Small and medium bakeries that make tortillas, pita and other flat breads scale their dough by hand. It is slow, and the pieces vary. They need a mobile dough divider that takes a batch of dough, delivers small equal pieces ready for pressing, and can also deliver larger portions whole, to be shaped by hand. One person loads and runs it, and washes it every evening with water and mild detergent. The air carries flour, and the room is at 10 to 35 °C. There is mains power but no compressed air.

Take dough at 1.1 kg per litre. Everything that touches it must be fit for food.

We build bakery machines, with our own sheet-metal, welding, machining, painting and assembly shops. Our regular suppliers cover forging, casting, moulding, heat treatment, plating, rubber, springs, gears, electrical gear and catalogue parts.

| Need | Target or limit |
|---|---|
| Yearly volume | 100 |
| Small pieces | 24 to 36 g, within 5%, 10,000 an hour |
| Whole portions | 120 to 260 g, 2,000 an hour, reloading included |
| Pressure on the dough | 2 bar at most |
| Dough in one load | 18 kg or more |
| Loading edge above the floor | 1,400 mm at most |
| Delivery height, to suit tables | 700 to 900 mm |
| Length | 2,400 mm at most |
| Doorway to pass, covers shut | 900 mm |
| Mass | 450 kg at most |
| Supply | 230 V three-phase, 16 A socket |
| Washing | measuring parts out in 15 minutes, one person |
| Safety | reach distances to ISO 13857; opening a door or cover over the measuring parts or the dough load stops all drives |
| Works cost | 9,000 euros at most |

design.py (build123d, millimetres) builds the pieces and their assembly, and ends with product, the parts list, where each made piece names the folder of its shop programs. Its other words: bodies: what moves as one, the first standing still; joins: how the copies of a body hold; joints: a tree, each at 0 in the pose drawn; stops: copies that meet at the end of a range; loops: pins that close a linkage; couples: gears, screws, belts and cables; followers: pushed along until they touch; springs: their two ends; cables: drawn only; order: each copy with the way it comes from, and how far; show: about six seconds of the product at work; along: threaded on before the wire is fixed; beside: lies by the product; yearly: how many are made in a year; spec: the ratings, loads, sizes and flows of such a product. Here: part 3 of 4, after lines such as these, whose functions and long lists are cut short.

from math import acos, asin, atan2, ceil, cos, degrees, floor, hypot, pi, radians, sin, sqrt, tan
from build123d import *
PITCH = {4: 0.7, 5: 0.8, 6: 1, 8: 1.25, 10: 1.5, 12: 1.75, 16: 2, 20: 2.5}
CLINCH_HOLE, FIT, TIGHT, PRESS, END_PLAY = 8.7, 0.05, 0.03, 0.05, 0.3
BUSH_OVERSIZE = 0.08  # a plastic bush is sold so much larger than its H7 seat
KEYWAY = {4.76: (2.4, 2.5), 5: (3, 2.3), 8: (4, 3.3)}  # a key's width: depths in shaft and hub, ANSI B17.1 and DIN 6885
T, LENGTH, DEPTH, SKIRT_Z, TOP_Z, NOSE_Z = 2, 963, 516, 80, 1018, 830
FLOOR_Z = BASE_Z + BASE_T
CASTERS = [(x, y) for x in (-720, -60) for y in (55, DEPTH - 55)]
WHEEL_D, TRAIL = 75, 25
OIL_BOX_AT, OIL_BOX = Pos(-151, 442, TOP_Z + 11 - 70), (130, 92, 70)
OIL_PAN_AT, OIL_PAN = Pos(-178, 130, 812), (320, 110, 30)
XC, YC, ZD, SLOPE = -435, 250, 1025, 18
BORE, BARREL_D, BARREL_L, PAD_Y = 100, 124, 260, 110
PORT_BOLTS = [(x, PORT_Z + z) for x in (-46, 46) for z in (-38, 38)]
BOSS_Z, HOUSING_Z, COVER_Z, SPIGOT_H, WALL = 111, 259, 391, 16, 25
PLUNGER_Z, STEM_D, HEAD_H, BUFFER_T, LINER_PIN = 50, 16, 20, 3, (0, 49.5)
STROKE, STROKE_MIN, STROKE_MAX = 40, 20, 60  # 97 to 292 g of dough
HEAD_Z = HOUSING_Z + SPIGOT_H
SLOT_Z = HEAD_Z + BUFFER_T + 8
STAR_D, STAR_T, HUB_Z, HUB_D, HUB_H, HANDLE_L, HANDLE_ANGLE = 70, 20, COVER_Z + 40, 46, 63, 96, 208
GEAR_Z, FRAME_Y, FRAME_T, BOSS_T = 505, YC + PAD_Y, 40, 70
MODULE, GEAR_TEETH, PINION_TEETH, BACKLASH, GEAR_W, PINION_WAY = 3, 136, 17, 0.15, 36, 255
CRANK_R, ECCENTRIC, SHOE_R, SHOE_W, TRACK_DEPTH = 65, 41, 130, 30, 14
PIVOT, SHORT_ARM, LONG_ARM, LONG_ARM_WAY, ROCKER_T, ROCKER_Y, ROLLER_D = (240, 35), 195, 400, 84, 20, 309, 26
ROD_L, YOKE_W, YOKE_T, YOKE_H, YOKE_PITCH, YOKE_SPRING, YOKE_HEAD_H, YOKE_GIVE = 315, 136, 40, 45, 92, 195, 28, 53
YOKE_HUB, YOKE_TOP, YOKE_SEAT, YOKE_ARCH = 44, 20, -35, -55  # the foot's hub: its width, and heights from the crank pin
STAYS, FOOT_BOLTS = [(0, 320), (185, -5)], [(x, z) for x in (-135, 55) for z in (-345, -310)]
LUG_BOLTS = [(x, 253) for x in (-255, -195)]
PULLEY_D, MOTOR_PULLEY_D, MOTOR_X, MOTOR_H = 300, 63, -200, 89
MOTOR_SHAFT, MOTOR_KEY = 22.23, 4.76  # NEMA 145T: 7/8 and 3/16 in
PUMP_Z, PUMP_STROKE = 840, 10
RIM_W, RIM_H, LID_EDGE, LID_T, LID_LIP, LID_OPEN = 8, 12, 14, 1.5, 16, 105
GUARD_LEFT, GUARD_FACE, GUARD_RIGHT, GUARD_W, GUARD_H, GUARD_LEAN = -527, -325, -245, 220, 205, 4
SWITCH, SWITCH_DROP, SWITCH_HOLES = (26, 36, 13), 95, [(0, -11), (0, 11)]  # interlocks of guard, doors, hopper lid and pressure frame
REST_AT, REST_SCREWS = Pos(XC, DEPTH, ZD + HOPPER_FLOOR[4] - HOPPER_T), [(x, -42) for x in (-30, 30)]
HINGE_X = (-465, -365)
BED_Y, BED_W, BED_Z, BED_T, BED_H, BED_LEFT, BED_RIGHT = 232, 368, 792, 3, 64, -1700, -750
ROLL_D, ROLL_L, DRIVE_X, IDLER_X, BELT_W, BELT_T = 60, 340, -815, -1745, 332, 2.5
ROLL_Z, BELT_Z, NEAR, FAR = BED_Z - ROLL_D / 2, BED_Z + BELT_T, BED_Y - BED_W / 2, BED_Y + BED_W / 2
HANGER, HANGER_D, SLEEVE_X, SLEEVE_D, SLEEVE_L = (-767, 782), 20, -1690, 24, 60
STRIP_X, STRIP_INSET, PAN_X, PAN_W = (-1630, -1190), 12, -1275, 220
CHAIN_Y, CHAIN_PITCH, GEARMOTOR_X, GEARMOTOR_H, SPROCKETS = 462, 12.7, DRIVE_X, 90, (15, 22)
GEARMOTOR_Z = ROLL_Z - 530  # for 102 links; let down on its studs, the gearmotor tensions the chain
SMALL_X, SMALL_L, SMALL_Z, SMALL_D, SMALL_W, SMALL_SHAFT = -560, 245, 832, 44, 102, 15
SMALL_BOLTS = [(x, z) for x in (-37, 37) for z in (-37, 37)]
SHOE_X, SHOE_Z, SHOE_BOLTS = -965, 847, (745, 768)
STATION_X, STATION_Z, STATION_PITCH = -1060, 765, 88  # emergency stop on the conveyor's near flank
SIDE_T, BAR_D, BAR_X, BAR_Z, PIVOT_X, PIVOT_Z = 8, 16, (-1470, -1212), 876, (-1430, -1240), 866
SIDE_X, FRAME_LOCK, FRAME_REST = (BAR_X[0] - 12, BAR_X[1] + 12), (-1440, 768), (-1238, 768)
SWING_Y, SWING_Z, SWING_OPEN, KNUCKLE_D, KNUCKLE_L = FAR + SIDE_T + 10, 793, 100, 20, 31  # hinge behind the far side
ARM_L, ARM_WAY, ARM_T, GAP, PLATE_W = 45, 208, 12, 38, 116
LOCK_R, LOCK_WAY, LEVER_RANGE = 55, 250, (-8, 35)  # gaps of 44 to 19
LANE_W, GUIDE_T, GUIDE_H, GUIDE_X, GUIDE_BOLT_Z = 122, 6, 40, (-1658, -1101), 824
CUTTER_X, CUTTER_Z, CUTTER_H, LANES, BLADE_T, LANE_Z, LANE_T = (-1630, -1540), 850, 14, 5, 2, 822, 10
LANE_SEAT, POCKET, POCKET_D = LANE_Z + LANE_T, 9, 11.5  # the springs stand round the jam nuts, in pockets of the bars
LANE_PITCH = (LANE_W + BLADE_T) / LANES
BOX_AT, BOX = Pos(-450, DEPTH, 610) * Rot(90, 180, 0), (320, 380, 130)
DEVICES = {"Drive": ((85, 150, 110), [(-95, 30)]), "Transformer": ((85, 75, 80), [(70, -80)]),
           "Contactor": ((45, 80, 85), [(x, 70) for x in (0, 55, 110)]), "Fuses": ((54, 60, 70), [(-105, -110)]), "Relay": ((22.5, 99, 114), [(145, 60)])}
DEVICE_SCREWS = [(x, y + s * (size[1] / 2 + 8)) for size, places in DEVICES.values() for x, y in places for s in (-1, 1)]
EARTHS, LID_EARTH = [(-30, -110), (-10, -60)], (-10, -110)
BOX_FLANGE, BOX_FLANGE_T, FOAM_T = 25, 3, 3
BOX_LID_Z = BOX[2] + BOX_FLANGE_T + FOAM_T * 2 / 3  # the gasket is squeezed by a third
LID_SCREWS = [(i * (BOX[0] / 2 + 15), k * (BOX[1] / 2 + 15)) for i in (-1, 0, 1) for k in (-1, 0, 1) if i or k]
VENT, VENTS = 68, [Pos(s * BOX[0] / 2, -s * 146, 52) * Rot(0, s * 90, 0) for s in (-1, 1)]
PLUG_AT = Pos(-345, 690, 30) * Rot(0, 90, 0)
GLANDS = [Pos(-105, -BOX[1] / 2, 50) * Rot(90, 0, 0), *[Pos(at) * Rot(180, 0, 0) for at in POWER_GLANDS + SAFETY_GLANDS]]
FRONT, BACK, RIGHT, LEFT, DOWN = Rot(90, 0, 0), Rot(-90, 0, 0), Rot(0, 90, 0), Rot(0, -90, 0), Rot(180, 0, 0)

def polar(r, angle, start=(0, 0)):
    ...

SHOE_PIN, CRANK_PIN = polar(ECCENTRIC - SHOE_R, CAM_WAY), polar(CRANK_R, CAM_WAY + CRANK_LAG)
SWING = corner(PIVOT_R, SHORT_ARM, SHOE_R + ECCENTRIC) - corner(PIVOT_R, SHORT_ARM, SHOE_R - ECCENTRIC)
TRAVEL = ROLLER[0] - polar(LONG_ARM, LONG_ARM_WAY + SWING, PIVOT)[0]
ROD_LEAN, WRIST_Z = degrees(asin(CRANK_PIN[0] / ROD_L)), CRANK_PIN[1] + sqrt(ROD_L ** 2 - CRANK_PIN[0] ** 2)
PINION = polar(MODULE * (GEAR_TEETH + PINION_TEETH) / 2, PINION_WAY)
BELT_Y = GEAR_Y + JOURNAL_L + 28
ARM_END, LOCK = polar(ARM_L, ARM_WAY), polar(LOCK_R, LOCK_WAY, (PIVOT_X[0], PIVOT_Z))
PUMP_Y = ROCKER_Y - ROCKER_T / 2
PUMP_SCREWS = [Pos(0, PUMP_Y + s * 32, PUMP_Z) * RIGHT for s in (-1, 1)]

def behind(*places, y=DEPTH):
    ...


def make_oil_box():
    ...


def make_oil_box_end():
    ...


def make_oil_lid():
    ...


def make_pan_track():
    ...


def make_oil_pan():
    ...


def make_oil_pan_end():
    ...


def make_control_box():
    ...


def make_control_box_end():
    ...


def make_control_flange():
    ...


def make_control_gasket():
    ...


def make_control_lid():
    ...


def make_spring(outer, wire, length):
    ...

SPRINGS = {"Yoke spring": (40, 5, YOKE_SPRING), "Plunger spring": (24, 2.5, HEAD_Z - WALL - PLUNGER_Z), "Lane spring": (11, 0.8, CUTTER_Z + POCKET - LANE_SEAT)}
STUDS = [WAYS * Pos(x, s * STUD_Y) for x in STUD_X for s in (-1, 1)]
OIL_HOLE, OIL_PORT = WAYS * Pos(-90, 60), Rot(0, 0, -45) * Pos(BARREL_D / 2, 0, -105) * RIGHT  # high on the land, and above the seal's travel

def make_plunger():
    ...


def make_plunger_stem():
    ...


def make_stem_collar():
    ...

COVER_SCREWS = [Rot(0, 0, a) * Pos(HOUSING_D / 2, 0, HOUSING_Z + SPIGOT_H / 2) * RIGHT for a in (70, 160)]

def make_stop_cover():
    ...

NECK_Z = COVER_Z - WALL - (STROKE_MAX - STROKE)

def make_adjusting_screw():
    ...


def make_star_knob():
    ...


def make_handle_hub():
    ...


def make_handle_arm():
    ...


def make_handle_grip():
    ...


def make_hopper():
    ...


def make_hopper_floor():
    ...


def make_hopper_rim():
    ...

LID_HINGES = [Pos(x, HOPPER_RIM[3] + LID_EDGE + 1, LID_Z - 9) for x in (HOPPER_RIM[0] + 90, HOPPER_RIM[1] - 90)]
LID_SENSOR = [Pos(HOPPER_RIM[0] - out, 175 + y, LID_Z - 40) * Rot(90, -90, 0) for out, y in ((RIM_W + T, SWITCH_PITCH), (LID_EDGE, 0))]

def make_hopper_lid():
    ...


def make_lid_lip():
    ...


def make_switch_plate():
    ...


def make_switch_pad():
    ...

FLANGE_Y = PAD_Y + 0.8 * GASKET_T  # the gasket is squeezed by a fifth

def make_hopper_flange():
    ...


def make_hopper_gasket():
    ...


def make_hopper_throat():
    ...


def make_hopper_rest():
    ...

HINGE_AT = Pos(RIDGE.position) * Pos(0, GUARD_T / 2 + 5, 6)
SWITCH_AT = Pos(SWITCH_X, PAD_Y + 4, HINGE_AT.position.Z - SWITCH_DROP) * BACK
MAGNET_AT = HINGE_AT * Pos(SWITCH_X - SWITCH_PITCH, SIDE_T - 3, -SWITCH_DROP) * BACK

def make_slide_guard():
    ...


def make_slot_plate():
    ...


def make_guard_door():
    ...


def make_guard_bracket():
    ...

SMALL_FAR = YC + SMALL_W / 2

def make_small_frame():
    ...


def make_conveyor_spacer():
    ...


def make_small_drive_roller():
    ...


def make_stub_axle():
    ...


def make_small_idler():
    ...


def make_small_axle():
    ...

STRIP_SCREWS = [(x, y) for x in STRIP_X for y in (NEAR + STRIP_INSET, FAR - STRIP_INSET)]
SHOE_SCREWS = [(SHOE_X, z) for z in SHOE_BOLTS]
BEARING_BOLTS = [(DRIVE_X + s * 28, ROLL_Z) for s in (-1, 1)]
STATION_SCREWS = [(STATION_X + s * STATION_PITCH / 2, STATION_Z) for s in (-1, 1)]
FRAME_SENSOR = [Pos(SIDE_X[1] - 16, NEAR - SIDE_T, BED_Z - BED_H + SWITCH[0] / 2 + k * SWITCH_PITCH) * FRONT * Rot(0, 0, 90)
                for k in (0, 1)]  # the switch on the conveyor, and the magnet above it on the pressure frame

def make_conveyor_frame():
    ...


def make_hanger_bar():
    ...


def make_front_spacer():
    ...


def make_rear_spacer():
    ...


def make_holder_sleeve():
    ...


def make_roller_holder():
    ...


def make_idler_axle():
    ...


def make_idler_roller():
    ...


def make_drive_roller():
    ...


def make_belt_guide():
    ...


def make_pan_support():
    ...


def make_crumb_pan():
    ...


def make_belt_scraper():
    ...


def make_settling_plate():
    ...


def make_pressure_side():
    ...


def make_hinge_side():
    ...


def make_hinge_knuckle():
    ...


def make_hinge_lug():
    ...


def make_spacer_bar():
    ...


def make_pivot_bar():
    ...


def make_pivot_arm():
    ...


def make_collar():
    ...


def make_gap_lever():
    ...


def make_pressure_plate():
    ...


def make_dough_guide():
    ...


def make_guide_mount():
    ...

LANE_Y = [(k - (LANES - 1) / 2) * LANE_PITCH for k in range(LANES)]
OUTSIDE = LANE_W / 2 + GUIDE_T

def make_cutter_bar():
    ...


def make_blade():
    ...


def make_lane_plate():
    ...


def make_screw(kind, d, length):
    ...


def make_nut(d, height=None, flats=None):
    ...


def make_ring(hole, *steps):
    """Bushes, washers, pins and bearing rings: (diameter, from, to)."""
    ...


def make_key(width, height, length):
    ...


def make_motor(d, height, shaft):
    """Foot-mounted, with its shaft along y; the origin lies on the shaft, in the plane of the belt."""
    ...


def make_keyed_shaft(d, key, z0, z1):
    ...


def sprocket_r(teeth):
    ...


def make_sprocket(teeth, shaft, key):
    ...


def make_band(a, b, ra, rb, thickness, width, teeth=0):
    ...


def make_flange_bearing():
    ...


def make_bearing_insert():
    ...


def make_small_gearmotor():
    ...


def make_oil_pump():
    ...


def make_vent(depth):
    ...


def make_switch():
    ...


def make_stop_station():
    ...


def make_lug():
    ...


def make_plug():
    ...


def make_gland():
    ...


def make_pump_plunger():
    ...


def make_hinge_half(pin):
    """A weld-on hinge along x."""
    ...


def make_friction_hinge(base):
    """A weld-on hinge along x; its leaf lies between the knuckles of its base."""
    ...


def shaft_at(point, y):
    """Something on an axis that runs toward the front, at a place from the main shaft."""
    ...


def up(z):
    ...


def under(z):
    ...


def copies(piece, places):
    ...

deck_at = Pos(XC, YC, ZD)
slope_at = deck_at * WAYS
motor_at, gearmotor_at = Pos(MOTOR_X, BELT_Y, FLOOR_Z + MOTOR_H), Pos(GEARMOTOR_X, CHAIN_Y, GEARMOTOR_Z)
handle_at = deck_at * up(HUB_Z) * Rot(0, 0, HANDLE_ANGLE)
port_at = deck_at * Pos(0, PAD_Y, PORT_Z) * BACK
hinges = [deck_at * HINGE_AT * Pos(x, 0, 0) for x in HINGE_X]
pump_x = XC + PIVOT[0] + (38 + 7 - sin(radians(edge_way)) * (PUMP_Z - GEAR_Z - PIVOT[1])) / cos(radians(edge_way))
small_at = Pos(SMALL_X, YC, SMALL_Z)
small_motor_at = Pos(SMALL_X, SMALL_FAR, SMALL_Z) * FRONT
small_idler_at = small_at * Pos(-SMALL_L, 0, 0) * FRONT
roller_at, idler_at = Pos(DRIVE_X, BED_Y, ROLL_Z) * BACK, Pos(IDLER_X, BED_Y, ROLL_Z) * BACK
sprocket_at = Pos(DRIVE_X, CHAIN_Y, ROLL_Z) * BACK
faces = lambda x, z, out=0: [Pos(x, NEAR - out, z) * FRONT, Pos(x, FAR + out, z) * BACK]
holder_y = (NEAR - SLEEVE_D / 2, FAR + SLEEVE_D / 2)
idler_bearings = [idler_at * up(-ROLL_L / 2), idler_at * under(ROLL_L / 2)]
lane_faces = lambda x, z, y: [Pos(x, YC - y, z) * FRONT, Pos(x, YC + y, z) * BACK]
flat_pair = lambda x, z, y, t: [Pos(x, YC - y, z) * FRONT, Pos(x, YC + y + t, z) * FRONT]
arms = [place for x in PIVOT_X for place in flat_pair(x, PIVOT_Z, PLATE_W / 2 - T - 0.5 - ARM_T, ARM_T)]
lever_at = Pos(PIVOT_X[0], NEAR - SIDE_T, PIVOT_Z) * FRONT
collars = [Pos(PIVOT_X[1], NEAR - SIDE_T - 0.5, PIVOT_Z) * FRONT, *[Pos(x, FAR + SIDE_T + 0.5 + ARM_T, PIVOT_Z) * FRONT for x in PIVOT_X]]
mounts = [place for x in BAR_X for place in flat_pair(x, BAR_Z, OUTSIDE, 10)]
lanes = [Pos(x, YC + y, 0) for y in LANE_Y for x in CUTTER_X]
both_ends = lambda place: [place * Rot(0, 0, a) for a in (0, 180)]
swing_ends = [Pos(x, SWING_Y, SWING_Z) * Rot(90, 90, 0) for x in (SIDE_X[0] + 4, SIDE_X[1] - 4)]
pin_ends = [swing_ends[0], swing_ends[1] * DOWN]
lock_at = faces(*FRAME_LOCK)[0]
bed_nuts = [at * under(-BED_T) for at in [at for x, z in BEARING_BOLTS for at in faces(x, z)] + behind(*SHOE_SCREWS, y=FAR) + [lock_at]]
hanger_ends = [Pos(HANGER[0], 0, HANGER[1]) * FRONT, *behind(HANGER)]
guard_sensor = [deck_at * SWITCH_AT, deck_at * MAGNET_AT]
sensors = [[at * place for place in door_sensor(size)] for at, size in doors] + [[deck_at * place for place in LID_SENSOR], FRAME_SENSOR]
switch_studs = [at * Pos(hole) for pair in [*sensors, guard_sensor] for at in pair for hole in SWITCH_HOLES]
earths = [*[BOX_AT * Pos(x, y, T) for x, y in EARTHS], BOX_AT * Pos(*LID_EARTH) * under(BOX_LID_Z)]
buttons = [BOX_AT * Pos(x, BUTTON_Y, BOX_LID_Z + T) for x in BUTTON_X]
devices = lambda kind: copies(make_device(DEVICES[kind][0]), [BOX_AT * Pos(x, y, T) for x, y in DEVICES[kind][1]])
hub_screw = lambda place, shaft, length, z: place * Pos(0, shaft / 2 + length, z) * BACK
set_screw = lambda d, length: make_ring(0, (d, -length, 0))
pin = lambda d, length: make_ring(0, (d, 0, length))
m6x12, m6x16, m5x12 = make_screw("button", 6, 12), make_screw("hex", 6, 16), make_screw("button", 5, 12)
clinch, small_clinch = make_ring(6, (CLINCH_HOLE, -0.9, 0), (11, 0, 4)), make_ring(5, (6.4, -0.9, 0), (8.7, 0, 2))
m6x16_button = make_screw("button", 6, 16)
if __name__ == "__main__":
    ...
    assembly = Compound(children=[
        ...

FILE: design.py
        deck_at * make_stop_cover(),  # Stop cover
        *copies(make_screw("button", 6, 20), [deck_at * at for at in COVER_SCREWS]),  # Cover screw
        deck_at * make_plunger(),  # Plunger
        deck_at * make_plunger_stem(),  # Plunger stem
        deck_at * make_stem_collar(),  # Stem collar
        deck_at * up(HEAD_Z) * make_ring(17, (30, 0, BUFFER_T)),  # Stem buffer

        deck_at * Pos(-30, 0, PLUNGER_Z - 12) * RIGHT * pin(6, 60),  # Plunger pin

        deck_at * Pos(15, 0, SLOT_Z) * LEFT * pin(6, 80),  # Pointer
        deck_at * up(PLUNGER_Z) * make_spring(*SPRINGS["Plunger spring"]),  # Plunger spring
        deck_at * make_adjusting_screw(),  # Adjusting screw
        deck_at * up(COVER_Z) * Rot(0, 0, 22.5) * make_star_knob(),  # Star knob
        handle_at * make_handle_hub(),  # Handle hub
        handle_at * up(HUB_H) * make_handle_arm(),  # Handle arm
        handle_at * Pos(HANDLE_L, 0, HUB_H + 10) * make_handle_grip(),  # Handle grip
        deck_at * Pos(0, -(16 - FIT) / 2 - 16, HUB_Z + 28) * FRONT * set_screw(8, 16),  # Handle screw
        deck_at * make_hopper(),  # Hopper
        deck_at * make_hopper_floor(),  # Hopper floor
        deck_at * make_hopper_rim(),  # Hopper rim
        deck_at * make_hopper_lid(),  # Hopper lid
        deck_at * make_lid_lip(),  # Lid lip
        *copies(make_friction_hinge(True), [deck_at * at for at in LID_HINGES]),  # Lid hinge base
        *copies(make_friction_hinge(False), [deck_at * at for at in LID_HINGES]),  # Lid hinge leaf
        deck_at * LID_SENSOR[0] * make_switch_plate(),  # Switch plate
        deck_at * make_hopper_throat(),  # Hopper throat
        port_at * up(FLANGE_Y - PAD_Y) * make_hopper_flange(),  # Hopper flange
        REST_AT * make_hopper_rest(),  # Hopper rest
        port_at * make_hopper_gasket(),  # Hopper gasket
        *copies(make_screw("hex", 8, 20), [deck_at * at for at in behind(*PORT_BOLTS, y=FLANGE_Y + 8)]),  # Hopper bolt
        deck_at * make_slide_guard(),  # Slide guard
        slope_at * make_slot_plate(),  # Slot plate
        deck_at * make_guard_bracket(),  # Guard bracket
        Pos(XC + GUARD_LEFT + 14, NEAR + 12, BED_Z + 8) * make_ring(0, (10, -8, 0)),  # Guard bumper
        deck_at * HINGE_AT * Pos(0, -3, 0) * FRONT * make_guard_door(),  # Guard door
        *copies(make_hinge_half(True), hinges),  # Hinge pin half
        *copies(make_hinge_half(False), hinges),  # Hinge door half
        *copies(make_switch(), [deck_at * SWITCH_AT, *[pair[0] for pair in sensors]]),  # Guard switch
        *copies(make_switch(), [deck_at * MAGNET_AT, *[pair[1] for pair in sensors]]),  # Switch magnet
        *copies(make_ring(0, (5.5, 0, 0.8), (4, 0, 20)), switch_studs),  # Switch stud
        *copies(make_nut(4, 5), [at * up(SWITCH[2]) for at in switch_studs]),  # Switch locknut
        *copies(make_switch_pad(), [FRAME_SENSOR[0], guard_sensor[1]]),  # Switch pad
        OIL_BOX_AT * make_oil_box(),  # Oil box
        *copies(make_oil_box_end(), both_ends(OIL_BOX_AT)),  # Oil box end
        OIL_BOX_AT * under(OIL_BOX[2] + 1) * make_oil_lid(),  # Oil lid
        OIL_BOX_AT * DOWN * make_ring(4, (16, -11, 0), (22, 0, 14)),  # Oil fitting
        deck_at * OIL_HOLE * under(-22.4) * make_ring(3, (6, -7, 0), (10, 0, 14)),  # Oil nipple
        deck_at * OIL_PORT * make_ring(3, (6, -7, 0), (10, 0, 24)),  # Oil check valve
        Pos(-T, PUMP_Y, PUMP_Z) * LEFT * make_oil_pump(),  # Oil pump
        Pos(pump_x, PUMP_Y, PUMP_Z) * LEFT * make_pump_plunger(),  # Pump plunger
        *copies(m6x12, PUMP_SCREWS),  # Pump screw with thread lock
        make_pan_track(),  # Pan track
        OIL_PAN_AT * make_oil_pan(),  # Oil pan
        *copies(make_oil_pan_end(), both_ends(OIL_PAN_AT)),  # Oil pan end
        small_at * make_small_frame(),  # Small frame
        *copies(make_conveyor_spacer(), [shaft_at(at, FRAME_Y) for at in LUG_BOLTS]),  # Conveyor spacer
        *copies(make_screw("hex", 10, 80), [shaft_at(at, SMALL_FAR - T) for at in LUG_BOLTS]),  # Spacer bolt
        small_motor_at * make_small_gearmotor(),  # Small gearmotor
        small_motor_at * make_ring(0, (SMALL_SHAFT, -25, 38)),  # Small gearmotor shaft
        *copies(m6x12, [small_motor_at * Pos(x, y, T) for x, y in SMALL_BOLTS]),  # Gearmotor screw with thread lock
        small_motor_at * up(4) * make_small_drive_roller(),  # Small drive roller
        small_motor_at * Pos(SMALL_SHAFT / 2 + 12, 0, 24) * RIGHT * set_screw(6, 12),  # Roller screw with thread lock
        small_motor_at * under(SMALL_W - 4) * make_ring(12, (SMALL_SHAFT + BUSH_OVERSIZE, 0, 20)),  # Roller bush
        small_motor_at * under(SMALL_W - T) * make_stub_axle(),  # Stub axle
        small_idler_at * up(T + 0.5 - SMALL_W / 2) * make_small_idler(),  # Small idler
        small_idler_at * up(T - SMALL_W / 2) * make_small_axle(),  # Small axle
        *copies(m6x12, [small_idler_at * up(SMALL_W / 2), small_idler_at * under(-SMALL_W / 2), small_motor_at * up(SMALL_W)]),  # Axle screw with thread lock
        small_at * FRONT * make_band((0, 0), (-SMALL_L, 0), SMALL_D / 2, SMALL_D / 2, 2, 90),  # Small belt
        make_conveyor_frame(),  # Conveyor frame
        *copies(clinch, bed_nuts),  # Bed nut
        *copies(small_clinch, [Pos(x, y) * under(BED_Z - BED_T) for x, y in STRIP_SCREWS]),  # Belt guide nut
        hanger_ends[0] * DOWN * make_hanger_bar(),  # Hanger bar
        Pos(HANGER[0], NEAR, HANGER[1]) * FRONT * make_front_spacer(),  # Front spacer
        Pos(HANGER[0], FAR, HANGER[1]) * BACK * make_rear_spacer(),  # Rear spacer
        *copies(make_ring(10.5, (30, 0, 2.5)), hanger_ends),  # Hanger washer
        *copies(m10x20, [at * up(2.5) for at in hanger_ends]),  # Hanger bolt with thread lock
        roller_at * make_drive_roller(),  # Drive roller
        *copies(make_flange_bearing(), faces(DRIVE_X, ROLL_Z)),  # Flange bearing
        *copies(make_bearing_insert(), faces(DRIVE_X, ROLL_Z)),  # Bearing insert
        *copies(set_screw(5, 6), [at * Pos(14.5, 0, 18.5) * RIGHT for at in faces(DRIVE_X, ROLL_Z)]),  # Insert screw
        *copies(m6x16_button, [at for x, z in BEARING_BOLTS for at in faces(x, z, 7)]),  # Bearing screw
        sprocket_at * Pos(17 / 2 - KEYWAY[5][0], 0, -7) * make_key(5, 5, 20),  # Sprocket key
        sprocket_at * make_sprocket(SPROCKETS[0], 17, 5),  # Roller sprocket
        gearmotor_at * make_motor(140, GEARMOTOR_H, 25),  # Gearmotor
        gearmotor_at * BACK * make_keyed_shaft(25, 8, -70, 6),  # Gearmotor shaft
        gearmotor_at * BACK * make_sprocket(SPROCKETS[1], 25, 8),  # Gearmotor sprocket
        *copies(set_screw(6, 12), [hub_screw(sprocket_at, 17, 12, -13), hub_screw(gearmotor_at * BACK, 25, 12, -13)]),  # Sprocket screw with thread lock
        Pos(0, CHAIN_Y, 0) * FRONT * make_band((GEARMOTOR_X, GEARMOTOR_Z), (DRIVE_X, ROLL_Z), *[sprocket_r(z) + 3 for z in SPROCKETS[::-1]], 3, 13, 8),  # Chain
        *copies(make_holder_sleeve(), [Pos(SLEEVE_X, y, ROLL_Z) * RIGHT for y in holder_y]),  # Holder sleeve
        *copies(make_roller_holder(), [Pos(IDLER_X, y, ROLL_Z) * RIGHT for y in holder_y]),  # Roller holder
        *copies(set_screw(12, 130), [Pos(IDLER_X + 150, y, ROLL_Z) * RIGHT for y in holder_y]),  # Tension rod
        *copies(make_nut(12), [Pos(x, y, ROLL_Z) * way for x, way in ((SLEEVE_X, LEFT), (SLEEVE_X + SLEEVE_L, RIGHT)) for y in holder_y]),  # Tension nut
        *copies(set_screw(6, 12), [Pos(IDLER_X - (12 - FIT) / 2 - 12, y, ROLL_Z) * LEFT for y in holder_y]),  # Holder screw
        idler_at * make_idler_axle(),  # Idler axle
        idler_at * make_idler_roller(),  # Idler roller
        *copies(make_ring(17, (22.8, 0, 10)), idler_bearings),  # Bearing inner ring
        *copies(make_ring(23, (35, 0, 10)), idler_bearings),  # Bearing outer ring
        Pos(0, BED_Y, ROLL_Z) * FRONT * make_band((DRIVE_X, 0), (IDLER_X, 0), ROLL_D / 2, ROLL_D / 2, BELT_T, BELT_W),  # Conveyor belt
        *copies(make_belt_guide(), [Pos(sum(STRIP_X) / 2, BED_Y, BED_Z + 4) * Rot(0, 0, a) * Pos(0, STRIP_INSET + 4 - BED_W / 2, 0) for a in (0, 180)]),  # Belt guide
        *copies(make_ring(5.3, (10, 0, 4)), [Pos(x, y, BED_Z) for x, y in STRIP_SCREWS]),  # Guide spacer
        *copies(m5x12, [Pos(x, y, BED_Z + 4 + T) for x, y in STRIP_SCREWS]),  # Belt guide screw
        *copies(make_pan_support(), [Pos(PAN_X, BED_Y, BED_Z - BED_H) * Rot(0, 0, a) * Pos(-PAN_W / 2, 0, 0) for a in (0, 180)]),  # Pan support
        Pos(PAN_X, BED_Y, BED_Z - BED_H - 30) * make_crumb_pan(),  # Crumb pan
        Pos(PAN_X, BED_Y, BED_Z - ROLL_D - BELT_T - 0.2) * Rot(90, 90, 0) * make_belt_scraper(),  # Belt scraper
        Pos(SHOE_X, YC, SHOE_Z) * make_settling_plate(),  # Settling plate
        *copies(m6x12, behind(*SHOE_SCREWS, y=FAR + 3)),  # Settling screw with thread lock
        Pos(STATION_X, NEAR, STATION_Z) * Rot(0, 0, 180) * make_stop_station(),  # Stop station
        *copies(small_clinch, [faces(x, z)[0] * under(-BED_T) for x, z in STATION_SCREWS]),  # Station nut
        *copies(m5x12, [faces(x, z, 4)[0] for x, z in STATION_SCREWS]),  # Station screw
        Pos(0, NEAR, 0) * FRONT * make_pressure_side(),  # Pressure side
        Pos(0, FAR + SIDE_T, 0) * FRONT * make_hinge_side(),  # Hinge side
        *copies(make_hinge_lug(), [swing_ends[0], swing_ends[1] * up(-SIDE_T)]),  # Hinge lug
        *copies(make_hinge_knuckle(), [at * up(SIDE_T + 0.5) for at in pin_ends]),  # Hinge knuckle
        *copies(pin(8, 40), pin_ends),  # Frame pin
        lock_at * up(SIDE_T) * make_screw("wing", 6, 16),  # Frame lock
        faces(*FRAME_REST, -BED_T)[0] * pin(6, 12),  # Rest stud
        *copies(make_spacer_bar(), [Pos(x, NEAR, BAR_Z) * BACK for x in BAR_X]),  # Spacer bar
        *copies(m6x16_button, [at for x in BAR_X for at in faces(x, BAR_Z, SIDE_T)]),  # Bar screw
        *copies(make_pivot_bar(), [Pos(x, BED_Y, PIVOT_Z) * BACK for x in PIVOT_X]),  # Pivot bar
        *copies(make_pivot_arm(), arms),  # Pivot arm
        *copies(make_collar(), collars),  # Collar
        lever_at * make_gap_lever(),  # Gap lever
        *copies(set_screw(6, 8), [at * Pos(0, BAR_D / 2 + 8, ARM_T / 2) * BACK for at in [*arms, *collars, lever_at]]),  # Hub screw
        Pos(LOCK[0], NEAR - SIDE_T - ARM_T, LOCK[1]) * FRONT * make_screw("wing", 8, 20),  # Lock screw
        Pos(0, YC, BELT_Z + GAP) * make_pressure_plate(),  # Pressure plate
        *copies(pin(8, 16), [at * DOWN for x in PIVOT_X for at in lane_faces(x + ARM_END[0], PIVOT_Z + ARM_END[1], PLATE_W / 2 + 2)]),  # Arm pin
        *copies(make_guide_mount(), mounts),  # Guide mount
        *copies(make_screw("wing", 6, 10), [at * Pos(0, BAR_D / 2 + 10, 5) * BACK for at in mounts]),  # Mount screw
        *copies(make_dough_guide(), flat_pair(0, 0, LANE_W / 2, GUIDE_T)),  # Dough guide
        *copies(m6x16, [at for x in BAR_X + CUTTER_X for at in lane_faces(x, GUIDE_BOLT_Z, OUTSIDE + 10)]),  # Guide bolt
        *copies(make_cutter_bar(), [Pos(x, YC, CUTTER_Z) * Rot(90, 90, 0) for x in CUTTER_X]),  # Cutter bar
        *copies(make_blade(), [Pos(0, YC + y + LANE_PITCH / 2, 0) * FRONT for y in LANE_Y[:-1]]),  # Blade
        *copies(make_lane_plate(), [Pos(0, YC + y, LANE_Z) for y in LANE_Y]),  # Lane plate
        *copies(make_nut(5, 2.5), [at * up(LANE_Z + LANE_T) for at in lanes]),  # Lane nut
        *copies(make_spring(*SPRINGS["Lane spring"]), [at * up(LANE_SEAT) for at in lanes]),  # Lane spring
        *copies(make_screw("cap", 5, 40), [at * up(CUTTER_Z + CUTTER_H) for at in lanes]),  # Lane screw
        BOX_AT * make_control_box(),  # Control box
        *copies(make_control_box_end(), both_ends(BOX_AT)),  # Control box end
        BOX_AT * up(BOX[2]) * make_control_flange(),  # Control flange
        BOX_AT * up(BOX[2] + BOX_FLANGE_T) * make_control_gasket(),  # Control gasket
        BOX_AT * up(BOX_LID_Z) * make_control_lid(),  # Control lid
        *copies(small_clinch, [BOX_AT * Pos(at) * under(BOX[2]) for at in LID_SCREWS]),  # Lid nut
        *copies(m5x12, [BOX_AT * Pos(x, y, BOX_LID_Z + T) for x, y in LID_SCREWS]),  # Lid screw
        *devices("Drive"),  # Frequency drive
        *devices("Transformer"),  # Transformer
        *devices("Contactor"),  # Motor starter
        *devices("Fuses"),  # Fuse holder
        *devices("Relay"),  # Safety relay

        *copies(m5x12, [BOX_AT * Pos(x, y, T + 4) for x, y in DEVICE_SCREWS]),  # Device screw

        *copies(make_ring(5.3, (10, 0, 0.6)), earths),  # Earth lock washer
        *copies(make_lug(), [at * up(0.6) for at in earths]),  # Earth lug
        *copies(m5x12, [at * up(1.4) for at in earths[:2]]),  # Earth screw
        earths[2] * up(-T) * pin(5, 12),  # Earth stud
        earths[2] * up(1.4) * make_nut(5),  # Earth nut
        *copies(small_clinch, [BOX_AT * Pos(at) * under(-T) for at in DEVICE_SCREWS + EARTHS]),  # Device nut
        PLUG_AT * make_plug(),  # Mains plug
        *copies(button := make_ring(0, (29, 0, 12), (22, -40, 0)), buttons[0:4:2]),  # Start button
        *copies(button, buttons[1::2]),  # Stop button
        buttons[4] * make_ring(0, (29, 0, 18), (40, 18, 30), (22, -40, 0)),  # Emergency stop
        BOX_AT * VENTS[0] * make_vent(40),  # Filter fan
        BOX_AT * VENTS[1] * make_vent(12),  # Air filter
        *copies(make_nut(22, 6, 27), [at * under(-T) for at in buttons]),  # Button nut
        *copies(make_gland(), [BOX_AT * at for at in GLANDS]),  # Gland
        *copies(make_nut(16, 8), [BOX_AT * at * under(-T) for at in GLANDS] + [OIL_BOX_AT * up(1.5)]),  # Gland nut
    ])

made = {
    "stainless steel 304": [
        "Base", "Shell", "Back", "Nose", "Nose rail", "Top", "Frame foot", "Front door", "Side door", "Chain guard",
        "Frame stay", "Gib", "Front plate", "Slide", "Cam arm", "Cup boss", "Cup liner", "Plunger stem", "Stem collar", "Plunger spring", "Adjusting screw",
        "Handle hub", "Handle arm", "Handle grip", "Hopper", "Hopper floor", "Hopper rim", "Hopper throat", "Hopper flange", "Hopper rest", "Slide guard",
        "Guard bracket", "Guard door", "Oil box", "Oil lid", "Pan track", "Oil pan", "Small frame", "Conveyor spacer", "Small axle", "Conveyor frame", "Hanger bar",
        "Front spacer", "Rear spacer", "Drive roller", "Holder sleeve", "Roller holder", "Idler axle", "Belt guide", "Pan support", "Crumb pan", "Belt scraper",
        "Settling plate", "Pressure side", "Spacer bar", "Pivot bar", "Pivot arm", "Collar", "Gap lever", "Pressure plate", "Guide mount", "Dough guide",
        "Cutter bar", "Blade", "Lane spring", "Control box", "Control lid", "End washer", "Drive shield", "Door hook", "Rear guard", "Slot plate", "Hopper lid",
        "Lid lip", "Switch plate", "Switch pad", "Oil box end", "Oil pan end", "Control box end", "Control flange", "Hand crank", "Stub axle", "Hinge side", "Hinge lug",
        "Hinge knuckle", "Crank socket"],
    "cast iron": ["Frame", "Main gear", "Cylinder"],
    "alloy steel 42CrMo4": ["Main shaft", "Pinion shaft", "Crank pin", "Rocker pin", "Yoke bar", "Piston rod", "Inner rod"],
    "structural steel S355": ["Rocker", "Yoke head"],
    "spring steel": ["Yoke spring"],
    "phosphor bronze": ["Cam shoe", "Yoke foot", "Gib spacer"],
    "aluminium 6061-T6": ["Guide housing", "Stop cover", "Star knob", "Idler roller", "Small drive roller"],
    "acetal (POM)": ["Piston", "Plunger", "Scraper ring", "Wear strip", "Small idler", "Lane plate"],
    "silicone": ["Hopper gasket"],
    "foam": ["Control gasket"],  # closed-cell
}
FINISH = {"stainless steel 304": "stainless steel", "cast iron": "grey paint", "alloy steel 42CrMo4": "steel", "structural steel S355": "grey paint",
          "spring steel": "steel", "phosphor bronze": "bronze", "aluminium 6061-T6": "aluminium", "acetal (POM)": "white plastic", "silicone": "white rubber",
          "foam": "black rubber"}
MATERIAL = {name: material for material, names in made.items() for name in names}
pieces = {name: {"folder": name.lower().replace(" ", "_"), "material": material, "finish": FINISH[material]} for name, material in MATERIAL.items()}


def thread(d, start, end, male=False, pitch=None):
    return {"male": male, "d": d, "pitch": pitch or PITCH[d], "from": start, "to": end}


def axial(d, z0, z1, male=False, at=(0, 0), pitch=None):
    return thread(d, [*at, z0], [*at, z1], male, pitch)


for name, threads in {
    "Cylinder": [thread(d, list(at.position), list((at * up(-depth)).position)) for d, depth, places in ((8, 16, STUDS), (6, 20, [OIL_HOLE])) for at in places],
    "Frame": [axial(12, -BOSS_T, 24 - BOSS_T, at=at) for at in STAYS], "Frame stay": [axial(12, -20, -4, True)],
    "Yoke head": [axial(16, -YOKE_HEAD_H, 0, at=(s * YOKE_PITCH / 2, 0)) for s in (-1, 1)],
    "Yoke bar": [axial(16, -YOKE_H - 26, -YOKE_H - 4, True), axial(16, YOKE_SPRING + 4, YOKE_SPRING + 26, True)],
    "Adjusting screw": [axial(20, NECK_Z + 5, HUB_Z, True)], "Stop cover": [axial(20, COVER_Z - WALL, COVER_Z)], "Star knob": [axial(20, 0, STAR_T)],
    "Roller holder": [axial(12, 18, 36)],
}.items():
    pieces[name]["threads"] = threads
pieces["Cylinder"]["finish"], pieces["Main gear"]["finish"] = "chrome", "cast iron"

standard = {
    "CLINCH M5": "Device nut, Belt guide nut, Lid nut, Station nut", "CLINCH M6": "Clinch nut, Bed nut",
    "STUD M5x12": "Earth stud", "STUD M6x12": "Rest stud", "ISO4032 M8": "Jack nut", "ISO10511 M4": "Switch locknut",
    "ISO4032 M5": "Earth nut", "ISO4032 M12": "Tension nut", "ISO4035 M5": "Lane nut", "ISO4035 M16x1.5": "Gland nut", "ISO7089 M8": "Motor washer",
    "ISO7040 M8": "Gib nut", "ISO7040 M12": "Caster nut", "ISO7040 M16": "Yoke nut", "DIN6799 9": "Wrist clip",
    "ROD M8x45": "Gib stud with thread lock", "ROD M8x50": "Guard stud with thread lock", "ROD M8x60": "Jack stud with thread lock", "ROD M12x130": "Tension rod",
    "ISO7380 M5x12": "Belt guide screw, Device screw, Earth screw, Lid screw, Station screw",
    "ISO7380 M6x12": ", ".join(f"{name} screw with thread lock" for name in ("Cabinet", "Pump", "Axle", "Settling", "Gearmotor")),
    "ISO7380 M6x16": "Bar screw, Bearing screw", "ISO7380 M6x20": "Cover screw", "ISO4762 M5x40": "Lane screw", "ISO4762 M10x35": "Cup screw",
    "ISO4017 M6x16": "Guide bolt", "ISO4017 M8x20": "Motor bolt, Hopper bolt", "ISO4017 M10x55": "Cylinder bolt", "ISO4017 M10x80": "Spacer bolt",
    "ISO4017 M10x20": "Stay bolt with thread lock, End bolt with thread lock, Hanger bolt with thread lock", "ISO4017 M12x35": "Foot bolt with thread lock, Slide bolt",
    "ISO4026 M5x6": "Insert screw", "ISO4026 M6x8": "Hub screw", "ISO4026 M8x16": "Handle screw",
    "ISO4026 M6x12": "Pulley screw with thread lock, Sprocket screw with thread lock, Roller screw with thread lock, Holder screw",
    "ISO2338 5x20": "Liner pin", "ISO2338 6x60": "Plunger pin", "ISO2338 6x80": "Pointer", "ISO2338 8x16": "Arm pin", "ISO2338 8x32": "Cranking pin",
    "ISO2338 8x40": "Frame pin", "ISO2338 16x40": "Shoe pin", "BEARING 6003": "Bearing inner ring, Bearing outer ring",
}
for size, names in standard.items():
    hard = size.startswith(("CLINCH", "STUD", "BEARING", "DIN6799", "ISO2338 16", "ISO2338 8x40"))  # what clinches into 304 sheet must be harder than it
    pieces |= {name: {"bought": size, "material": f"stainless steel {420 if hard else 304}", "finish": "stainless steel"} for name in names.split(", ")}


def unit(names, what, material, finish, grams=None, *threads):
    for name in names.split(", "):
        pieces[name] = {"bought": what, "material": material, "finish": finish} | ({"grams": grams} if grams else {}) | ({"threads": list(threads)} if threads else {})


def hub_thread(shaft, z):
    return thread(6, [0, shaft / 2, z], [0, shaft / 2 + 12, z])


steel, stainless = ("mild steel S235", "zinc steel"), ("stainless steel 304", "stainless steel")
unit("Piston seal", "ORING 93x4", "rubber NBR", "black rubber")
unit("Deck seal", "ORING 113x3", "rubber CR", "black rubber")
unit("Guard bumper", "FOOT 10x8", "rubber", "black rubber")
unit("Gland", "GLAND M16", "PA6", "grey plastic")
unit("Oil fitting", "bulkhead push-in fitting for 6 mm tube, M16x1.5, with sealing ring", *stainless, 40, axial(16, 0, -11, True, pitch=1.5))
unit("Oil nipple", "push-in fitting for 6 mm tube, M6, with sealant", *stainless, 8, axial(6, 0, -7, True))
unit("Oil check valve", "check valve with push-in fitting for 6 mm tube, M6, with sealant, opens at 1.5 bar", *stainless, 12, axial(6, 0, -7, True))
unit("Grease nipple", "grease nipple DIN 71412 A M6", *steel, 3, axial(6, 0, -5.5, True))
unit("Head pin", "ball-lock pin 8 x 40", "stainless steel 420", "stainless steel", 40)
unit("Rod pin", "ball-lock pin 8 x 25", "stainless steel 420", "stainless steel", 35)
unit("Stem buffer", "self-adhesive rubber washer 17 x 30 x 3", "rubber NBR", "black rubber")
unit("Wrist pin", "hardened clevis pin 12 x 85 with groove", "stainless steel 420", "stainless steel")
unit("Guard spacer", "spacer 8.4 x 16 x 3", *stainless)
unit("Hanger washer", "large washer ISO 7093 M10", *stainless)
unit("Guard switch", "coded-magnet safety switch 24 V, two channels, 26 x 36 x 13", "PBT-GF30", "red plastic", 30)
unit("Switch magnet", "coded magnet 26 x 36 x 13", "PBT-GF30", "red plastic", 30)
unit("Switch stud", "weld stud ISO 13918 PT M4x20", *stainless, 2, axial(4, 1, 20, True))
unit("Safety relay", "two-channel safety relay, supply 115 V, inputs 24 V, contacts 115 V 6 A", "PA6-GF30 V0", "yellow plastic", 230)
unit("Stop station", "emergency stop switch in a sealed housing, latching mushroom, two normally closed contacts, 24 V", "PC V0", "yellow plastic", 190)
unit("Filter fan", "snap-in filter fan 230 V 10 W, cut-out 68 x 68", "ABS V0", "grey plastic", 260)
unit("Air filter", "snap-in inlet vent with filter, cut-out 68 x 68", "ABS V0", "grey plastic", 40)
unit("Emergency stop", "latching mushroom push-button switch 22 mm, two normally closed contacts, 24 V", "PA6-GF30 V0", "red plastic", 60, axial(22, 0, -40, True, pitch=1.5))
unit("Door knob", "knurled thumb screw M6x12", *stainless, 45, axial(6, 0, -12, True))
unit("Lock screw", "wing screw DIN 316 M8x20", *stainless, 25, axial(8, 0, -20, True))
unit("Mount screw", "wing screw DIN 316 M6x10", *stainless, 10, axial(6, 0, -10, True))
unit("Frame lock", "wing screw DIN 316 M6x16", *stainless, 11, axial(6, 0, -16, True))
unit("Guide spacer", "spacer 5.3 x 10 x 4", *stainless)
unit("Brake caster", "swivel caster 75 with brake, stem M12, 200 kg", *steel, 600, axial(12, 0, 25, True))
unit("Brake wheel", "swivel caster 75 with brake, stem M12, 200 kg", "PA6", "dark grey plastic", 130)
unit("Swivel caster", "swivel caster 75, stem M12, 200 kg", *steel, 520, axial(12, 0, 25, True))
unit("Swivel wheel", "swivel caster 75, stem M12, 200 kg", "PA6", "dark grey plastic", 130)
unit("Main bush", "flanged bronze bush 35 x 43 x 30", "sintered bronze", "bronze")
unit("Pinion bush", "flanged bronze bush 30 x 38 x 30", "sintered bronze", "bronze")
unit("Rocker bush", "bronze bush 30 x 38 x 20", "sintered bronze", "bronze")
unit("Roller bush", "plain plastic bush 12 x 15 x 20", "acetal (POM)", "white plastic")
unit("Wrist bush", "wrapped bronze bush 12 x 14 x 20", "phosphor bronze", "bronze")
unit("Cam roller with thread lock", "stud cam follower 26 x 16, M12", "bearing steel 100Cr6", "steel", 95, axial(12, 0, -18, True))
unit("Pulley key", "parallel key DIN 6885 8 x 7 x 32", "steel C45", "steel")
unit("Sprocket key", "parallel key DIN 6885 5 x 5 x 20", "steel C45", "steel")
unit("Driven pulley", "V-belt pulley SPZ 300, bore 25", "cast iron", "dark grey paint", 4500, hub_thread(25, -19))
unit("Motor pulley", "V-belt pulley SPZ 63, bore 7/8 in", "cast iron", "dark grey paint", 550, hub_thread(MOTOR_SHAFT, -19))
unit("V-belt", "cogged V-belt XPZ 1222", "rubber", "black rubber")
unit("Motor", "three-phase motor 230 V 1500 W 1725 rpm, on slotted feet", "aluminium A380", "grey paint", 17000)
unit("Motor shaft", "three-phase motor 230 V 1500 W 1725 rpm, on slotted feet", "steel C45", "steel")
unit("Gearmotor", "three-phase induction gearmotor 230 V 550 W, 50:1, 34 rpm, on slotted feet", "aluminium A380", "grey paint", 14000)
unit("Gearmotor shaft", "three-phase induction gearmotor 230 V 550 W, 50:1, 34 rpm, on slotted feet", "steel C45", "steel")
unit("Small gearmotor", "three-phase induction gearmotor 230 V 120 W, 90 rpm, face-mounted", "aluminium A380", "grey paint", 4700,
     *[axial(6, 0, -14, at=at) for at in SMALL_BOLTS])
unit("Small gearmotor shaft", "three-phase induction gearmotor 230 V 120 W, 90 rpm, face-mounted", "steel C45", "steel", 100)
unit("Roller sprocket", "sprocket 08B, 15 teeth, bore 17", "steel C45", "blackened steel", 300, hub_thread(17, -13))
unit("Gearmotor sprocket", "sprocket 08B, 22 teeth, bore 25", "steel C45", "blackened steel", 500, hub_thread(25, -13))
unit("Chain", "roller chain 08B, 102 links", "steel C45", "blackened steel", 900)
unit("Conveyor belt", "laced food conveyor belt 332 x 2.5", "TPU", "white rubber")
unit("Small belt", "laced food conveyor belt 90 x 2", "TPU", "white rubber")
unit("Flange bearing", "two-bolt flange ball bearing unit, bore 17", *stainless, 130)
unit("Bearing insert", "two-bolt flange ball bearing unit, bore 17", *stainless, 50, thread(5, [8.5, 0, 18.5], [14.5, 0, 18.5]))
unit("Hinge pin half, Hinge door half", "weld-on hinge 10 x 58 with riveted pin", *stainless)
unit("Lid hinge base, Lid hinge leaf", "weld-on torque hinge 10 x 70, 2.5 N m, with stop", *stainless)
unit("Oil pump", "spring-return metering oil pump with check valves, two outlets of 0.03 cm3 a stroke", "brass CW617N", "brass", 700,
     *[axial(6, 0, 12, at=(0, y)) for y in (-32, 32)])
unit("Pump plunger", "spring-return metering oil pump with check valves, two outlets of 0.03 cm3 a stroke", "steel C45", "steel", 70)
unit("Frequency drive", "frequency drive 230 V 1500 W", "PC-ABS V0", "dark grey plastic", 1400)
unit("Transformer", "fused control transformer 230 V to 115 V, 100 VA", *steel, 1900)
unit("Motor starter", "contactor with overload relay and holding contact, 9 A, coil 115 V", "PA6-GF30 V0", "grey plastic", 500)
unit("Fuse holder", "three-pole fuse holder with fuses 230 V 16 A", "PA6-GF30 V0", "grey plastic", 250)
unit("Earth lug", "crimp ring terminal M5", "copper", "tin")
unit("Earth lock washer", "toothed lock washer DIN 6798 M5", *stainless)
unit("Mains plug", "mains plug 230 V 16 A, three poles and earth", "PA6", "black plastic", 180)
unit("Start button", "push-button switch 22 mm, normally open, 115 V", "PA6-GF30 V0", "green plastic", 40, axial(22, 0, -40, True, pitch=1.5))
unit("Stop button", "push-button switch 22 mm, normally closed, 115 V", "PA6-GF30 V0", "red plastic", 40, axial(22, 0, -40, True, pitch=1.5))
unit("Button nut", "ring nut M22x1.5 for push-button", "PA6-GF30 V0", "black plastic", 4, axial(22, 0, 6, pitch=1.5))

X, Y, Z = [1, 0, 0], [0, 1, 0], [0, 0, 1]
LEFTWARD, FORWARD, BELOW = [-1, 0, 0], [0, -1, 0], [0, 0, -1]
NORMAL = [0, *polar(1, 90 + SLOPE)]
ROD_WAY = [-sin(radians(ROD_LEAN)), 0, cos(radians(ROD_LEAN))]
KNOB_TURN = (HUB_Z - COVER_Z - STAR_T) / PITCH[20] * 360
MOST_TURN = (STROKE_MAX - STROKE) / PITCH[20] * 360
LANE_LIFT = CUTTER_Z - LANE_SEAT
RATIO = PULLEY_D / MOTOR_PULLEY_D * GEAR_TEETH / PINION_TEETH


def named(text):
    """Copies from a list such as "Frame, Gib-2, Gib stud with thread lock-1..8"."""
    out = []
    for item in text.split(", "):
        name, _, numbers = item.rpartition("-") if item[-1].isdigit() else (item, "", "1")
        first, _, last = numbers.partition("..")
        out += [name if name[0] == "@" else f"{name}-{k}" for k in range(int(first), int(last or first) + 1)]
    return out


def spot(point, y):
    return [XC + point[0], y, GEAR_Z + point[1]]


def scaled(way, length):
    return [v * length for v in way]


def put(text, way=None, travel=100):
    return {"put": named(text)} | ({"from": way, "travel": travel} if way else {})


def moved(text, *path):
    return {"put": named(text), "path": list(path)}


def laid(text):
    return {"put": named(text), "in_place": "wound"}  # belts and chain are laid round their wheels, then tensioned


def group(name, *steps):
    return {"group": name, "steps": list(steps)}


def both_sides(name, count, travel=130, first=1):
    return [{"put": [f"{name}-{k}" for k in range(first + side, count + 1, 2)], "from": way, "travel": travel} for side, way in enumerate((FORWARD, Y))]


def joined(how, *groups):
    return [[a, b, how] for text in groups for a, *rest in [named(text)] for b in rest]


def joint(name, kind, moves, at, axis, on="cabinet", **more):
    return {"name": name, "type": kind, "on": on, "moves": moves, "at": list(at), "axis": axis} | more


bodies = {
    "cabinet": "Base", "wheel 1": "Brake wheel-1", "wheel 2": "Brake wheel-2", "wheel 3": "Swivel wheel-1", "wheel 4": "Swivel wheel-2",
    "motor": "Motor shaft, Motor pulley, Pulley screw with thread lock-2",
    "pinion": "Pinion shaft, Cranking pin, Pulley key, Driven pulley, Pulley screw with thread lock-1",
    "gear": "Main gear, Main shaft, Crank pin, End washer-1..2, End bolt with thread lock-1..2",
    "rocker": "Rocker, Rocker bush, Shoe pin, Cam roller with thread lock", "shoe": "Cam shoe, Grease nipple-4", "pump plunger": "Pump plunger",
    "yoke foot": "Yoke foot, Yoke spring-1..2, Grease nipple-1..3",
    "yoke head": "Yoke head, Yoke bar-1..2, Yoke nut-1..2, Inner rod, Head pin, Rod pin, Piston rod, Wrist bush",
    "piston": "Piston, Wrist pin, Wrist clip, Piston seal",
    "slide": "Slide, Cam arm, Slide bolt-1..2, Cup boss, Cup liner, Liner pin, Guide housing, Stem buffer, Cup screw-1..2, Stop cover, Cover screw-1..2",
    "plunger": "Plunger, Plunger stem, Stem collar, Plunger pin, Pointer, Plunger spring",
    "adjuster": "Adjusting screw, Handle hub, Handle arm, Handle grip, Handle screw", "star knob": "Star knob",
    "guard door": "Guard door, Hinge door half-1..2, Switch pad-2, Switch magnet, Switch stud-19..20, Switch locknut-19..20",
    "hopper lid": "Hopper lid, Lid lip, Lid hinge leaf-1..2, Switch magnet-4, Switch stud-11..12, Switch locknut-11..12",
    "small drive": "Small gearmotor shaft, Small drive roller, Roller screw with thread lock, Roller bush", "small idler": "Small idler",
    "gearmotor": "Gearmotor shaft, Gearmotor sprocket, Sprocket screw with thread lock-2",
    "drive roller": "Drive roller, Bearing insert-1..2, Insert screw-1..2, Sprocket key, Roller sprocket, Sprocket screw with thread lock-1",
    "idler": "Idler roller, Bearing outer ring-1..2",
    "lever": "Pivot bar-1, Pivot arm-1..2, Arm pin-1..2, Collar-2, Gap lever, Hub screw-1..2, Hub screw-6, Hub screw-8",
    "second pivot": "Pivot bar-2, Pivot arm-3..4, Arm pin-3..4, Collar-1, Collar-3, Hub screw-3..5, Hub screw-7",
    "pressure frame": "Pressure side, Hinge side, Hinge knuckle-1..2, Spacer bar-1..2, Bar screw-1..4, Guide mount-1..4, Mount screw-1..4, Dough guide-1..2, "
                      "Guide bolt-1..8, Cutter bar-1..2, Blade-1..4, Lane spring-1..10, Switch magnet-5, Switch stud-15..16, Switch locknut-15..16",
    "pressure plate": "Pressure plate", "lock screw": "Lock screw", "frame lock": "Frame lock",
    **{f"lane {k}": f"Lane plate-{k}, Lane screw-{2 * k - 1}..{2 * k}, Lane nut-{2 * k - 1}..{2 * k}" for k in range(1, LANES + 1)},
}

joins = [
    # TIG welds
    *joined("weld", "Base, Shell, Nose, Back, Frame foot", "Shell, Nose, Back", "Nose, Back, Nose rail",
            "Drive shield, Shell, Nose",
            "Top, Oil box", "Slide, Cup boss", "Handle arm, Handle hub, Handle grip", "Hopper, Hopper floor, Hopper rim, Hopper throat", "Hopper throat, Hopper flange",
            "Hopper rim, Lid hinge base-1..2, Switch plate", "Hopper lid, Lid lip, Lid hinge leaf-1..2", "Chain guard, Rear guard",
            "Slide guard, Guard bracket, Slot plate, Hinge pin half-1..2", "Guard door, Hinge door half-1..2, Switch pad-2", "Front door, Door hook-1..2", "Side door, Door hook-3..4",
            "Conveyor frame, Holder sleeve-1..2, Pan support-1..2, Belt scraper, Hinge lug-1..2, Switch pad-1", "Hinge side, Hinge knuckle-1..2", "Hand crank, Crank socket",
            "Cutter bar-1, Blade-1..4", "Cutter bar-2, Blade-1..4"),
    # TIG welds, tight all along
    *joined("weld", "Oil box, Oil box end-1..2", "Oil pan, Oil pan end-1..2", "Control box, Control box end-1..2", "Control flange, Control box, Control box end-1..2"),
    # Stud welds
    *joined("weld", "Shell, Switch stud-1..2, Switch stud-5..6", "Front door, Switch stud-3..4", "Side door, Switch stud-7..8", "Switch plate, Switch stud-9..10",
            "Lid lip, Switch stud-11..12", "Switch pad-1, Switch stud-13..14", "Pressure side, Switch stud-15..16", "Rear guard, Switch stud-17..18",
            "Switch pad-2, Switch stud-19..20"),
    *joined("press", "Shell, Clinch nut-1..2", "Back, Clinch nut-3..6, Device nut-1..16", "Control flange, Lid nut-1..8", "Pan track, Clinch nut-7..8",
            "Chain guard, Clinch nut-9..10", "Conveyor frame, Bed nut-1..7, Belt guide nut-1..4, Station nut-1..2, Rest stud",
            "Control lid, Earth stud"),
    *joined("press", "Frame, Main bush-1..2, Pinion bush-1..2, Rocker pin", "Main gear, Main shaft, Crank pin", "Rocker, Rocker bush, Shoe pin",
            "Pinion shaft, Cranking pin", "Piston rod, Wrist bush", "Plunger stem, Plunger pin, Pointer", "Cup boss, Liner pin", "Idler axle, Bearing inner ring-1..2",
            "Idler roller, Bearing outer ring-1..2", "Small drive roller, Roller bush", "Hinge lug-1, Frame pin-1", "Hinge lug-2, Frame pin-2",
            *[f"Pivot arm-{k}, Arm pin-{k}" for k in range(1, 5)]),
    *joined("snap", "Control box end-1, Air filter", "Control box end-2, Filter fan", "Head pin, Yoke head, Inner rod", "Rod pin, Piston rod, Inner rod"),
    *joined("glue", "Guard bracket, Guard bumper", "Guide housing, Stem buffer"),
    *joined("rests", "Oil lid, Oil box", "Oil pan, Pan track", "Crumb pan, Pan support-1..2"),
]

hinge_at = (Pos(XC + HINGE_X[0], YC, ZD) * HINGE_AT).position
joints = [
    *[joint(f"wheel {k}", "hinge", f"wheel {k}", (x - TRAIL, y, WHEEL_D / 2), Y) for k, (x, y) in enumerate(CASTERS, 1)],
    joint("motor", "hinge", "motor", (MOTOR_X, BELT_Y - 50, FLOOR_Z + MOTOR_H), Y),
    joint("pinion", "hinge", "pinion", spot(PINION, FRAME_Y + 15), Y),
    joint("gear", "hinge", "gear", spot((0, 0), FRAME_Y + 15), Y),
    joint("rocker", "hinge", "rocker", spot(PIVOT, ROCKER_Y - 10), FORWARD, range=[0, SWING]),
    joint("shoe", "hinge", "shoe", spot(SHOE_PIN, ROCKER_Y + 10), Y, on="rocker"),
    joint("slide", "slide", "slide", (XC, YC, ZD), LEFTWARD, range=[0, TRAVEL]),
    joint("yoke", "hinge", "yoke foot", spot(CRANK_PIN, YC), Y, on="gear"),
    joint("give", "slide", "yoke head", spot(CRANK_PIN, YC), scaled(ROD_WAY, -1), on="yoke foot", range=[0, YOKE_GIVE]),
    joint("piston", "slide", "piston", spot((0, WRIST_Z), YC), Z, range=[floor(ROD_L - CRANK_R - WRIST_Z), ceil(ROD_L + CRANK_R - WRIST_Z)]),
    joint("pump", "slide", "pump plunger", (-100, PUMP_Y, PUMP_Z), LEFTWARD, range=[0, PUMP_STROKE]),
    joint("plunger", "slide", "plunger", (XC, YC, ZD + PLUNGER_Z), Z, on="slide", range=[0, STROKE_MAX], after={"weight": MOST_TURN}, holds_by="load"),
    joint("weight", "screw", "adjuster", (XC, YC, ZD + COVER_Z), Z, on="slide", pitch=PITCH[20], range=[-KNOB_TURN, MOST_TURN],
          after={"star knob": KNOB_TURN}, holds_by=["Star knob-1", "Stop cover-1"]),
    joint("star knob", "screw", "star knob", (XC, YC, ZD + COVER_Z), Z, on="adjuster", pitch=PITCH[20], range=[0, KNOB_TURN]),
    joint("guard door", "hinge", "guard door", hinge_at, X, range=[0, 270], holds_by="hand"),

    joint("hopper lid", "hinge", "hopper lid", (Pos(XC, YC, ZD) * LID_HINGES[0]).position, LEFTWARD, range=[0, LID_OPEN], holds_by=["Lid hinge base-1", "Lid hinge leaf-1"]),

    joint("small belt", "hinge", "small drive", (SMALL_X, SMALL_FAR + 10, SMALL_Z), FORWARD),
    joint("small idler", "hinge", "small idler", (SMALL_X - SMALL_L, YC, SMALL_Z), FORWARD),
    joint("gearmotor", "hinge", "gearmotor", (GEARMOTOR_X, CHAIN_Y - 50, GEARMOTOR_Z), FORWARD),
    joint("drive roller", "hinge", "drive roller", (DRIVE_X, FAR + 7, ROLL_Z), FORWARD),
    joint("idler", "hinge", "idler", (IDLER_X, BED_Y + ROLL_L / 2 - 5, ROLL_Z), FORWARD),
    joint("frame lock", "screw", "frame lock", (FRAME_LOCK[0], NEAR + 4, FRAME_LOCK[1]), FORWARD, pitch=PITCH[6], range=[0, 720]),
    joint("pressure frame", "hinge", "pressure frame", (SIDE_X[0] + 25, SWING_Y, SWING_Z), LEFTWARD, range=[0, SWING_OPEN], after={"frame lock": 720},
          holds_by=["Frame lock-1", "Pressure side-1"]),
    joint("lock screw", "screw", "lock screw", (LOCK[0], NEAR - 3, LOCK[1]), FORWARD, on="pressure frame", pitch=PITCH[8],
          range=[0, 360]),  # a turn frees the lever; it can also come right out
    joint("gap", "hinge", "lever", (PIVOT_X[0], NEAR - 3, PIVOT_Z), FORWARD, on="pressure frame", range=list(LEVER_RANGE), after={"lock screw": 360},
          holds_by=["Lock screw-1", "Gap lever-1"]),
    joint("plate", "hinge", "pressure plate", (PIVOT_X[0] + ARM_END[0], YC - PLATE_W / 2 + 1, PIVOT_Z + ARM_END[1]), FORWARD, on="lever"),
    joint("second pivot", "hinge", "second pivot", (PIVOT_X[1], NEAR - 3, PIVOT_Z), FORWARD, on="pressure frame"),
    *[joint(f"lane {k}", "slide", f"lane {k}", (CUTTER_X[0], YC + y, CUTTER_Z), Z, on="pressure frame", range=[0, LANE_LIFT], holds_by="load")
      for k, y in enumerate(LANE_Y, 1)],
]

springs = [
    *[{"copy": f"Yoke spring-{k}", **{end: [body, list((Pos(spot(CRANK_PIN, YC)) * Rot(0, -ROD_LEAN, 0) * Pos(s * YOKE_PITCH / 2, 0, YOKE_SEAT + z)).position)]
                                      for end, body, z in (("from", "yoke foot", 0), ("to", "yoke head", YOKE_SPRING))}} for k, s in ((1, -1), (2, 1))],
    {"copy": "Plunger spring-1", "from": ["plunger", [XC, YC, ZD + PLUNGER_Z]], "to": ["slide", [XC, YC, ZD + HEAD_Z - WALL]]},
    *[{"copy": f"Lane spring-{2 * k + i + 1}", "from": [f"lane {k + 1}", [x, YC + y, LANE_SEAT]], "to": ["pressure frame", [x, YC + y, CUTTER_Z + POCKET]]}
      for k, y in enumerate(LANE_Y) for i, x in enumerate(CUTTER_X)],
]


def cable(d, finish, *points):
    return {"d": d, "finish": finish, "through": [["cabinet", list(at), way] for at, way in points]}


def in_box(x, y, z, way):
    """A point in the control box; seen from behind, its right is -x."""
    return (BOX_AT * Pos(x, y, z)).position, way


def lead(finish, *points):
    return cable(3, finish, *[in_box(*point) for point in points])


def in_deck(place):
    return (Pos(XC, YC, ZD) * place).position


def terminal(switch, end):
    return (switch * Pos(0, end * SWITCH[1] / 2, SWITCH[2] / 2)).position


RELAY = DEVICES["Relay"][1][0]
RELAY_TOP = RELAY[1] + DEVICES["Relay"][0][1] / 2
